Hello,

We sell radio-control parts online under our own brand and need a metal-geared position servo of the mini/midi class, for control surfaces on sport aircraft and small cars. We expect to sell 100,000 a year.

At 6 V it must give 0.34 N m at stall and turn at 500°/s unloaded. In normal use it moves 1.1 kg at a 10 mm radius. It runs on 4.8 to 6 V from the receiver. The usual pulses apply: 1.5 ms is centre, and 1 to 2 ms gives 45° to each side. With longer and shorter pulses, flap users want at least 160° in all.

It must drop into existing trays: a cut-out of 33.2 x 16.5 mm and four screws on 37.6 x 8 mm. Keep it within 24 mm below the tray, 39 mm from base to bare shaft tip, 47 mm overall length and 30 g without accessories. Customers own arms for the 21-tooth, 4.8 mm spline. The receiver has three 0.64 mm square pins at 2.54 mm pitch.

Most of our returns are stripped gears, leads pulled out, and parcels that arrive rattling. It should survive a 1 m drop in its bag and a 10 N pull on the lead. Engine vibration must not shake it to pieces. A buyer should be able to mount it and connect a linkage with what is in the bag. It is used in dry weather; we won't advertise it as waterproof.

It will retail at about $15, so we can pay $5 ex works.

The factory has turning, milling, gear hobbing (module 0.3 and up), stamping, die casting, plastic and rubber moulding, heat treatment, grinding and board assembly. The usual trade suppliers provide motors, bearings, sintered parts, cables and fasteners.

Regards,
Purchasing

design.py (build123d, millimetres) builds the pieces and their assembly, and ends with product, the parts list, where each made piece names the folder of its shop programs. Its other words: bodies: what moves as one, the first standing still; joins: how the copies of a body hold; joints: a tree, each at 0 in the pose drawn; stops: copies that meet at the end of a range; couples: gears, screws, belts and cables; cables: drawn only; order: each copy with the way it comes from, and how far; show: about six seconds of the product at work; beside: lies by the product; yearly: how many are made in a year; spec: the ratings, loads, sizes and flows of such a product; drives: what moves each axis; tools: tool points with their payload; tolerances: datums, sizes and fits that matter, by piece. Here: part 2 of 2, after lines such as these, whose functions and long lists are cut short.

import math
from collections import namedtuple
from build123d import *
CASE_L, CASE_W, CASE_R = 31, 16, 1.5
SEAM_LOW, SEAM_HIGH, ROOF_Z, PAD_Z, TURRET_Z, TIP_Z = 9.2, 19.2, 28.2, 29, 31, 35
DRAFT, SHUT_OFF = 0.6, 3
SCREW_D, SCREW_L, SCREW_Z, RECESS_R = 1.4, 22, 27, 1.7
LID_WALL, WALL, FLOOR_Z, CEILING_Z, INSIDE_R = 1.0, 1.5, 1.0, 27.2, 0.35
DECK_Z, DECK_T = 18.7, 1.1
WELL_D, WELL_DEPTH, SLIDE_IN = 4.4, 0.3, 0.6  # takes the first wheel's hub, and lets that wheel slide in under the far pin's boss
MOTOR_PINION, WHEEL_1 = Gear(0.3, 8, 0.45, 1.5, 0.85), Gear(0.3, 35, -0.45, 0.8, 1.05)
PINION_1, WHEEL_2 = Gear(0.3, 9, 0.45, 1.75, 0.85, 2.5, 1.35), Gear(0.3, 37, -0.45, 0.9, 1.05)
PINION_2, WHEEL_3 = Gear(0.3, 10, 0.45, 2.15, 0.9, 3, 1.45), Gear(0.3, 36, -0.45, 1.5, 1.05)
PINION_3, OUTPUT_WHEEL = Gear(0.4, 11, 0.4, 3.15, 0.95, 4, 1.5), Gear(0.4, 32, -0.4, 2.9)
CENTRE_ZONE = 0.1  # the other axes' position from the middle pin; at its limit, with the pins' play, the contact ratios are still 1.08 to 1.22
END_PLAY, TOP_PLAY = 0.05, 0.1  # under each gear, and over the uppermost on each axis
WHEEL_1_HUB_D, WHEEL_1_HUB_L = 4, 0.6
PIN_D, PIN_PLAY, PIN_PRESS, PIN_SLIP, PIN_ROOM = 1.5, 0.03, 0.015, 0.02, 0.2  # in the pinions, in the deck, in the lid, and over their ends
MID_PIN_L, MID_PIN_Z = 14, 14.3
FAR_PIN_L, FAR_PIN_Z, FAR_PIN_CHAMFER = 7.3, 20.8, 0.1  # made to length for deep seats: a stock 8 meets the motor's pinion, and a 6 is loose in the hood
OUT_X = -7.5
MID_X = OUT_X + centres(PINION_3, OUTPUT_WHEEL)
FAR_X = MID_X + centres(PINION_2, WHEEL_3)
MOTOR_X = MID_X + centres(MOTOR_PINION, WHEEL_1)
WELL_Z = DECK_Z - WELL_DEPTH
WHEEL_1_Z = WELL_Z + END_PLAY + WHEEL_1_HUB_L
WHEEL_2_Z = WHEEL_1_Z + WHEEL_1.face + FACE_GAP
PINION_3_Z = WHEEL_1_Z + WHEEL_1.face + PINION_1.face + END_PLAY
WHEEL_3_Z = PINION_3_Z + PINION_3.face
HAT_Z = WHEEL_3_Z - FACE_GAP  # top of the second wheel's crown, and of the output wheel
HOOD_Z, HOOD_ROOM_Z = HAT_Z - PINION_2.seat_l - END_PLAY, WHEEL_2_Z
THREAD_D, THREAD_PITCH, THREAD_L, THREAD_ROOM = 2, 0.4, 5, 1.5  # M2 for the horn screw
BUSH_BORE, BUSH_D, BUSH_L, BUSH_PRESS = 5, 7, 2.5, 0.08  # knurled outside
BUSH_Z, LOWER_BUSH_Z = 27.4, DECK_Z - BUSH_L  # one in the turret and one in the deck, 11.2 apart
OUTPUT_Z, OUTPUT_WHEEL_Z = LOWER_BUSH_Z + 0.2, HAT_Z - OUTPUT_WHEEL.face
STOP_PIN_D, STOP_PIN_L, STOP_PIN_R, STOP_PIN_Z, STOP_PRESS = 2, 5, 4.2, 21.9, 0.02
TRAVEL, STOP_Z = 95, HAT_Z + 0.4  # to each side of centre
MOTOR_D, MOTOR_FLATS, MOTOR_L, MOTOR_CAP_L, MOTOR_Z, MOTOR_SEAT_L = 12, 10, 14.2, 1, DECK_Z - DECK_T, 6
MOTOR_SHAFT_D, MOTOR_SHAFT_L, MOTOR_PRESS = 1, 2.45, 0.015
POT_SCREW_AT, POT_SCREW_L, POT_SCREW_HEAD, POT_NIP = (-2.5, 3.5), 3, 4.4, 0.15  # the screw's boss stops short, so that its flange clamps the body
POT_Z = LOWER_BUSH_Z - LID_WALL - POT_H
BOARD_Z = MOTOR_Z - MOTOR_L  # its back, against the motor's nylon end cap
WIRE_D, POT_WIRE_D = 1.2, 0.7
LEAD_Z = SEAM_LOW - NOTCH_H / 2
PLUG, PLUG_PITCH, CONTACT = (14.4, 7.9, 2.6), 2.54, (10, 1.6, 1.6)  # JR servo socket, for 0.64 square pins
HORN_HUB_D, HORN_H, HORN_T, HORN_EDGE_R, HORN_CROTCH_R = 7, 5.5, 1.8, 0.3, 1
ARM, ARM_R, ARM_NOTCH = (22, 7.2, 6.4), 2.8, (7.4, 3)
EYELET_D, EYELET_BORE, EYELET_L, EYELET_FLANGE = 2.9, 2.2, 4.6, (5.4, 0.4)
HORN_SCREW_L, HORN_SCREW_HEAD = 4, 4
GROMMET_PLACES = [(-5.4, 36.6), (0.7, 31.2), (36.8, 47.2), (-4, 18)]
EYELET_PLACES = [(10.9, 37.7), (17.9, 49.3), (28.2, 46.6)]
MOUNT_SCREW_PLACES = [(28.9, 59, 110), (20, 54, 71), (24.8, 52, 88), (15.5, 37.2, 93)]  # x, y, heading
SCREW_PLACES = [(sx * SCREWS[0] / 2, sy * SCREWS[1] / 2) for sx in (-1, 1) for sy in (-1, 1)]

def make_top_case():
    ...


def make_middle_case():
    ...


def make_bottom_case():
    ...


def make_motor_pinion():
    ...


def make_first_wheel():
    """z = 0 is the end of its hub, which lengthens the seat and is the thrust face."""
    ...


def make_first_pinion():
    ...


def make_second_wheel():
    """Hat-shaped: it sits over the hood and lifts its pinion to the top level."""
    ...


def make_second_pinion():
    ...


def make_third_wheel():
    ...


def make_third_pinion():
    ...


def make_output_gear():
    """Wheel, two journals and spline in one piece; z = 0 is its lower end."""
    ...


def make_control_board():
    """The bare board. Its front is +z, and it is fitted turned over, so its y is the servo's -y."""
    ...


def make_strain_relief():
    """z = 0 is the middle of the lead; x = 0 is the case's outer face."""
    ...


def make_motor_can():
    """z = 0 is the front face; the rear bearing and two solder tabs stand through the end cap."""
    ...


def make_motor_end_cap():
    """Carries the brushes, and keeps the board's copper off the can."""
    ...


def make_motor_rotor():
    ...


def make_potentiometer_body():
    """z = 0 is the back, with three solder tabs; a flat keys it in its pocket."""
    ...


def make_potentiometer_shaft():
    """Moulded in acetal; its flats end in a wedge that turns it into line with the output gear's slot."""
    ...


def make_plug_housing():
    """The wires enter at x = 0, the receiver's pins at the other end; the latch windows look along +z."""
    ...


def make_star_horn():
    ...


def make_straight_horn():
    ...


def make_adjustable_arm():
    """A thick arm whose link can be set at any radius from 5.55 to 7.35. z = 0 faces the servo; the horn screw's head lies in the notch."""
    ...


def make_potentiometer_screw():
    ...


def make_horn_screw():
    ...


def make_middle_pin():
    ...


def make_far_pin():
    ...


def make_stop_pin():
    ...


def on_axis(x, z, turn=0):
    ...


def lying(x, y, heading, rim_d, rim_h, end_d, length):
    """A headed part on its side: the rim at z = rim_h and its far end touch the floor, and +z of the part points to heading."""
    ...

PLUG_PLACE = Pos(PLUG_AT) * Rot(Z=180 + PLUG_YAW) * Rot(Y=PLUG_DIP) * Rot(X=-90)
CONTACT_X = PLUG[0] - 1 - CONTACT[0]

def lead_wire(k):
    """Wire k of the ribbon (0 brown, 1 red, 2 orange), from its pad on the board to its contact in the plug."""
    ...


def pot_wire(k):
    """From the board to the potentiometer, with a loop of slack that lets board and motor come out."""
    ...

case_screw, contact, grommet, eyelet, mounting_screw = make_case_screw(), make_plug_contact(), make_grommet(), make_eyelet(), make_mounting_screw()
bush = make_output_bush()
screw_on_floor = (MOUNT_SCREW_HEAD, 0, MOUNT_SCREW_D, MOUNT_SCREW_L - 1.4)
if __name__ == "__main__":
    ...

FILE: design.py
    assembly = Compound(children=[
        Location() * make_middle_case(),  # Middle case-1
        Location() * make_top_case(),  # Top case-1
        Location() * make_bottom_case(),  # Bottom case-1
        *[Location((*at, SCREW_Z), (0, 0, 35)) * case_screw for at in SCREW_PLACES],  # Case screw
        on_axis(OUT_X, BUSH_Z) * bush,  # Output bush-1
        on_axis(OUT_X, DECK_Z) * Rot(X=180) * bush,  # Output bush-2
        on_axis(MID_X, MID_PIN_Z) * make_middle_pin(),  # Middle pin-1
        on_axis(FAR_X, FAR_PIN_Z) * make_far_pin(),  # Far pin-1
        on_axis(MOTOR_X, MOTOR_Z) * make_motor_can(),  # Motor can-1
        on_axis(MOTOR_X, BOARD_Z) * make_motor_end_cap(),  # Motor end cap-1
        on_axis(MOTOR_X, MOTOR_Z) * make_motor_rotor(),  # Motor rotor-1
        on_axis(MOTOR_X, MOTOR_Z + MOTOR_SHAFT_L, 180 / MOTOR_PINION.teeth) * Rot(X=180) * make_motor_pinion(),  # Motor pinion-1
        on_axis(MID_X, WHEEL_1_Z - WHEEL_1_HUB_L) * make_first_wheel(),  # First wheel-1
        on_axis(MID_X, PINION_3_Z - END_PLAY) * Rot(X=180) * make_first_pinion(),  # First pinion-1
        on_axis(FAR_X, WHEEL_2_Z) * make_second_wheel(),  # Second wheel-1
        on_axis(FAR_X, HAT_Z + PINION_2.face, 180 / PINION_2.teeth) * Rot(X=180) * make_second_pinion(),  # Second pinion-1
        on_axis(MID_X, WHEEL_3_Z + WHEEL_3.face) * Rot(X=180) * make_third_wheel(),  # Third wheel-1
        on_axis(MID_X, PINION_3_Z) * make_third_pinion(),  # Third pinion-1
        on_axis(OUT_X, OUTPUT_Z) * make_output_gear(),  # Output gear-1
        on_axis(OUT_X - STOP_PIN_R, STOP_PIN_Z) * make_stop_pin(),  # Stop pin-1
        on_axis(OUT_X, POT_Z) * make_potentiometer_body(),  # Potentiometer body-1
        on_axis(OUT_X, POT_Z) * make_potentiometer_shaft(),  # Potentiometer shaft-1
        Pos(*POT_SCREW_AT, POT_Z) * Rot(X=180) * make_potentiometer_screw(),  # Potentiometer screw-1
        Pos(0, 0, BOARD_Z) * Rot(X=180) * make_control_board(),  # Control board-1
        on_axis(-CASE_L / 2, LEAD_Z) * make_strain_relief(),  # Strain relief-1
        PLUG_PLACE * make_plug_housing(),  # Plug housing-1
        *[PLUG_PLACE * Pos(CONTACT_X, k * PLUG_PITCH) * contact for k in (-1, 0, 1)],  # Plug contact
        Pos(30.7, 29, HORN_H) * Rot(Z=10) * Rot(X=180) * make_star_horn(),  # Star horn-1
        Pos(10, 47.5) * Rot(Z=64) * make_straight_horn(),  # Straight horn-1
        Pos(21, 34.6, ARM[1] / 2) * Rot(Z=58) * Rot(X=-90 - DRAFT) * make_adjustable_arm(),  # Adjustable arm-1
        *[Pos(at) * grommet for at in GROMMET_PLACES],  # Grommet
        *[Pos(at) * eyelet for at in EYELET_PLACES],  # Eyelet
        lying(43.3, 34.2, 38, EYELET_FLANGE[0], EYELET_FLANGE[1], EYELET_D, EYELET_L) * eyelet,  # Eyelet-4
        *[lying(*at, *screw_on_floor) * Rot(X=180) * mounting_screw for at in MOUNT_SCREW_PLACES],  # Mounting screw
        lying(32.3, 43.1, -80, HORN_SCREW_HEAD, 0, THREAD_D, HORN_SCREW_L - 0.25) * Rot(X=180) * make_horn_screw(),  # Horn screw-1
    ])


def copies(name, count):
    return [f"{name}-{k + 1}" for k in range(count)]


def hinge(name, body, x, z, **more):
    return {"name": name, "type": "hinge", "on": "case", "moves": body, "at": [x, 0, z], "axis": [0, 0, 1], **more}


def put(*names, way=(0, 0, 1), travel=15):
    return {"put": list(names), "from": list(way), "travel": travel}


BELOW = (0, 0, -1)
NYLON = {"material": "PA6-GF30", "finish": "#23252d plastic"}
BRASS = {"material": "brass C360", "finish": "brass"}
STEEL = {"material": "case-hardening steel 16MnCr5", "finish": "steel"}
HARD_PIN = {"material": "bearing steel 100Cr6", "finish": "steel"}
MOTOR = "brushed DC motor 12 x 10 x 15, 6 V, 16500 rpm, 2.8 mN m at 0.92 A stall, plus tab marked"
POT = "potentiometer 9 mm, 5k linear, 220 deg, flatted acetal shaft"
LEAD = "JR plug on a 3-core lead, 2.54 mm, 3 A"
LOOSE = ["Star horn-1", "Straight horn-1", "Adjustable arm-1", "Horn screw-1", *copies("Grommet", 4), *copies("Eyelet", 4), *copies("Mounting screw", 4)]

product = {
    "name": "Mini-midi metal-geared servo",
    "yearly": 100000,
    "pieces": {
        "Top case": {"folder": "top_case", **NYLON},
        "Middle case": {"folder": "middle_case", **NYLON},
        "Bottom case": {"folder": "bottom_case", **NYLON},
        "Output gear": {"folder": "output_gear", **BRASS},
        "Output bush": {"folder": "output_bush", "material": "phosphor bronze", "finish": "bronze"},
        "Motor pinion": {"folder": "motor_pinion", **BRASS},
        "First wheel": {"folder": "first_wheel", **BRASS},
        "Second wheel": {"folder": "second_wheel", **BRASS},
        "Third wheel": {"folder": "third_wheel", **BRASS},
        "First pinion": {"folder": "first_pinion", **STEEL},
        "Second pinion": {"folder": "second_pinion", **STEEL},
        "Third pinion": {"folder": "third_pinion", **STEEL},
        "Far pin": {"folder": "far_pin", **HARD_PIN},
        "Control board": {"folder": "control_board", "material": "FR4", "finish": "green plastic"},
        "Strain relief": {"folder": "strain_relief", "material": "rubber EPDM", "finish": "black rubber"},
        "Star horn": {"folder": "star_horn", **NYLON},
        "Straight horn": {"folder": "straight_horn", **NYLON},
        "Adjustable arm": {"folder": "adjustable_arm", **NYLON},
        "Motor can": {"bought": MOTOR, "material": "steel", "finish": "nickel", "grams": 4},
        "Motor end cap": {"bought": MOTOR, "material": "nylon", "finish": "white plastic", "grams": 0.1},
        "Motor rotor": {"bought": MOTOR, "material": "steel", "finish": "copper", "grams": 2.6},
        "Potentiometer body": {"bought": POT, "material": "phenolic", "finish": "dark green plastic", "grams": 0.5},
        "Potentiometer shaft": {"bought": POT, "material": "acetal", "finish": "white plastic", "grams": 0.06},
        "Plug housing": {"bought": LEAD, "material": "PBT", "finish": "#23252d plastic", "grams": 0.25},
        "Plug contact": {"bought": LEAD, "material": "phosphor bronze", "finish": "nickel", "grams": 0.06},
        "Case screw": {"bought": f"TAPPING {SCREW_D}x{SCREW_L}", "finish": "nickel"},
        "Potentiometer screw": {"bought": "washer-head screw for plastics 1.4 x 3", "material": "steel", "finish": "nickel", "grams": 0.1,
                                "threads": [{"male": True, "d": SCREW_D, "pitch": -0.45, "from": [0, 0, 0], "to": [0, 0, -POT_SCREW_L]}]},
        "Middle pin": {"bought": f"hardened and ground dowel pin ISO 8734 {PIN_D} x {MID_PIN_L}", **HARD_PIN, "grams": 0.19},
        "Stop pin": {"bought": f"ISO2338 {STOP_PIN_D}x{STOP_PIN_L}"},
        "Horn screw": {"bought": f"ISO7045 M{THREAD_D}x{HORN_SCREW_L}", "finish": "nickel"},
        "Mounting screw": {"bought": "washer-head tapping screw 2 x 11", "material": "steel", "finish": "nickel", "grams": 0.4},
        "Grommet": {"bought": "rubber grommet for a 4 mm hole, 6.8 x 4.6", "material": "rubber", "finish": "black rubber", "grams": 0.12},
        "Eyelet": {"bought": f"flanged brass eyelet {EYELET_D} x {EYELET_L}", "material": "brass", "finish": "brass", "grams": 0.15},
    },
    "bodies": {
        "case": ["Middle case-1"],
        "output shaft": ["Output gear-1", "Stop pin-1", "Potentiometer shaft-1"],
        "third gear": ["Third wheel-1", "Third pinion-1"],
        "second gear": ["Second wheel-1", "Second pinion-1"],
        "first gear": ["First wheel-1", "First pinion-1"],
        "rotor": ["Motor rotor-1", "Motor pinion-1"],
    },
    "joins": [
        ["Output bush-1", "Top case-1", "press"],
        ["Output bush-2", "Middle case-1", "press"],
        ["Middle pin-1", "Middle case-1", "press"],
        ["Far pin-1", "Middle case-1", "press"],
        ["Motor can-1", "Middle case-1", "press"],  # on crush ribs, keyed by its flats
        ["Motor can-1", "Middle case-1", "glue"],  # a dab of epoxy between the ribs
        ["Motor pinion-1", "Motor rotor-1", "press"],
        ["First pinion-1", "First wheel-1", "press"],
        ["Second pinion-1", "Second wheel-1", "press"],
        ["Third pinion-1", "Third wheel-1", "press"],
        ["Stop pin-1", "Output gear-1", "press"],
        ["Potentiometer shaft-1", "Output gear-1", "press"],
        ["Control board-1", "Motor can-1", "solder"],
    ],
    "joints": [
        hinge("output", "output shaft", OUT_X, BUSH_Z, range=[-TRAVEL, TRAVEL]),
        hinge("gear 3", "third gear", MID_X, WHEEL_3_Z),
        hinge("gear 2", "second gear", FAR_X, HOOD_Z + 1),
        hinge("gear 1", "first gear", MID_X, WHEEL_1_Z + 1),
        hinge("motor", "rotor", MOTOR_X, MOTOR_Z),
    ],
    "stops": [{"joint": "output", "at": at, "between": ["Stop pin-1", "Top case-1"]} for at in (-TRAVEL, TRAVEL)],
    "couples": [
        {"follows": "gear 3", "drive": "output", "ratio": -OUTPUT_WHEEL.teeth / PINION_3.teeth, "between": ["Third pinion-1", "Output gear-1"]},
        {"follows": "gear 2", "drive": "gear 3", "ratio": -WHEEL_3.teeth / PINION_2.teeth, "between": ["Second pinion-1", "Third wheel-1"]},
        {"follows": "gear 1", "drive": "gear 2", "ratio": -WHEEL_2.teeth / PINION_1.teeth, "between": ["First pinion-1", "Second wheel-1"]},
        {"follows": "motor", "drive": "gear 1", "ratio": -WHEEL_1.teeth / MOTOR_PINION.teeth, "between": ["Motor pinion-1", "First wheel-1"]},
    ],
    # 2.75 mN m (the bridge takes 2 %) x 188.4 x 0.70 (greased) = 0.36 N m at stall; 16500 rpm / 188.4 = 525 deg/s.
    "drives": [{"joint": "output", "by": ["Motor can-1", "Motor rotor-1"], "rated": 0.11, "peak": 0.34, "speed": 500}],
    "tools": [{"on": "Output gear-1", "at": [OUT_X, 0, TIP_Z], "payload_kg": 1.1}],
    # Supply rail: 4.8 to 6 V from the receiver, 0.15 A running and 0.92 A at stall, by the red and brown wires (26 AWG) to J1; U4 makes 3.3 V of it.
    # Command: pulses at 50 Hz, by the orange wire to J1, the logic U1 and the comparators U2: 0.5 to 2.5 ms for 180 deg. The drive ends when pulses or supply do.
    # Motor: gate driver U3 and H bridge Q1 to Q4 (4 A), its two tabs soldered straight into the board at M1.
    # Potentiometer: 3.3 V, 0.7 mA, wiper and ground, by three wires to RV1.
    "cables": [
        *[{"d": WIRE_D, "finish": colour, "through": lead_wire(k)} for k, colour in enumerate(("#4a2622 plastic", "#b01830 plastic", "#d0622a plastic"))],
        *[{"d": POT_WIRE_D, "finish": colour, "through": pot_wire(k)} for k, colour in enumerate(("black plastic", "blue plastic", "red plastic"))],
    ],
    "order": [
        put("Middle case-1"),
        put("Output bush-2"),
        put("Potentiometer body-1", "Potentiometer shaft-1", way=BELOW, travel=20),
        put("Potentiometer screw-1", way=BELOW),
        {"group": "motor", "steps": [put("Motor can-1", "Motor end cap-1", "Motor rotor-1"), put("Motor pinion-1")]},
        put("@motor", way=BELOW),
        put("Far pin-1"),
        {"group": "first gear", "steps": [put("First wheel-1"), put("First pinion-1")]},
        {"put": ["@first gear"], "path": [[-SLIDE_IN, 0, 0], [0, 0, 15]]},
        put("Middle pin-1", travel=20),
        {"group": "output gear", "steps": [put("Output gear-1"), put("Stop pin-1")]},
        put("@output gear"),  # pressed onto the potentiometer's shaft while an anvil backs its body, before the board covers that
        put("Strain relief-1", way=BELOW),  # threaded on the lead before that is soldered to the board
        put("Control board-1", way=BELOW),
        {"group": "second gear", "steps": [put("Second wheel-1"), put("Second pinion-1")]},
        put("@second gear"),
        {"group": "third gear", "steps": [put("Third wheel-1"), put("Third pinion-1", way=BELOW)]},
        put("@third gear"),  # then meshes, pins and bushes get a synthetic gear grease with PTFE, of friction 0.1 or less; it isn't drawn
        {"group": "lid", "steps": [put("Top case-1"), put("Output bush-1", way=BELOW)]},
        put("@lid", travel=20),
        put("Bottom case-1", way=BELOW),  # after the trimmer is set to mid-travel on a 1.5 ms pulse
        put(*copies("Case screw", 4), travel=25),
        put("Plug housing-1", *copies("Plug contact", 3), way=(0, -1, 0)),
        put(*LOOSE),  # packed with the servo, not fitted
    ],
    "beside": LOOSE,
    # Every mesh has one gear on the middle pin, so its hole is the datum, and each centre distance holds to half the zone, which the backlash takes.
    "tolerances": {
        "Middle case": {"datums": [[0, CASE_W / 2 - 0.5, SEAM_HIGH], [MID_X + (PIN_D - PIN_PRESS) / 2, 0, WELL_Z - 1], [OUT_X + BUSH_D / 2, 0, DECK_Z - 1]],
                        "features": [{"at": [x, 0, z], "position": CENTRE_ZONE} for x, z in ((OUT_X, DECK_Z - 1), (FAR_X, HOOD_Z - 1), (MOTOR_X, MOTOR_Z + 0.5))]},
        "Top case": {"datums": [[0, CASE_W / 2 - 0.5, SEAM_HIGH], [MID_X + (PIN_D + PIN_SLIP) / 2, 0, CEILING_Z], [OUT_X + BUSH_D / 2, 0, BUSH_Z + 1]],
                     "features": [{"at": [x, 0, CEILING_Z + 0.6], "position": CENTRE_ZONE} for x in (OUT_X, FAR_X)]},
    },
    "show": [{"move": {"output": angle}, "seconds": seconds} for angle, seconds in ((90, 1.2), (-90, 2), (45, 1.4), (-30, 0.9), (0, 0.5))],
    "spec": {
        "grams": 26,
        "volts": 6,
        "watts": 6,
        "loads": [{"joint": "output", "newton_metres": 0.34}],
    },
}
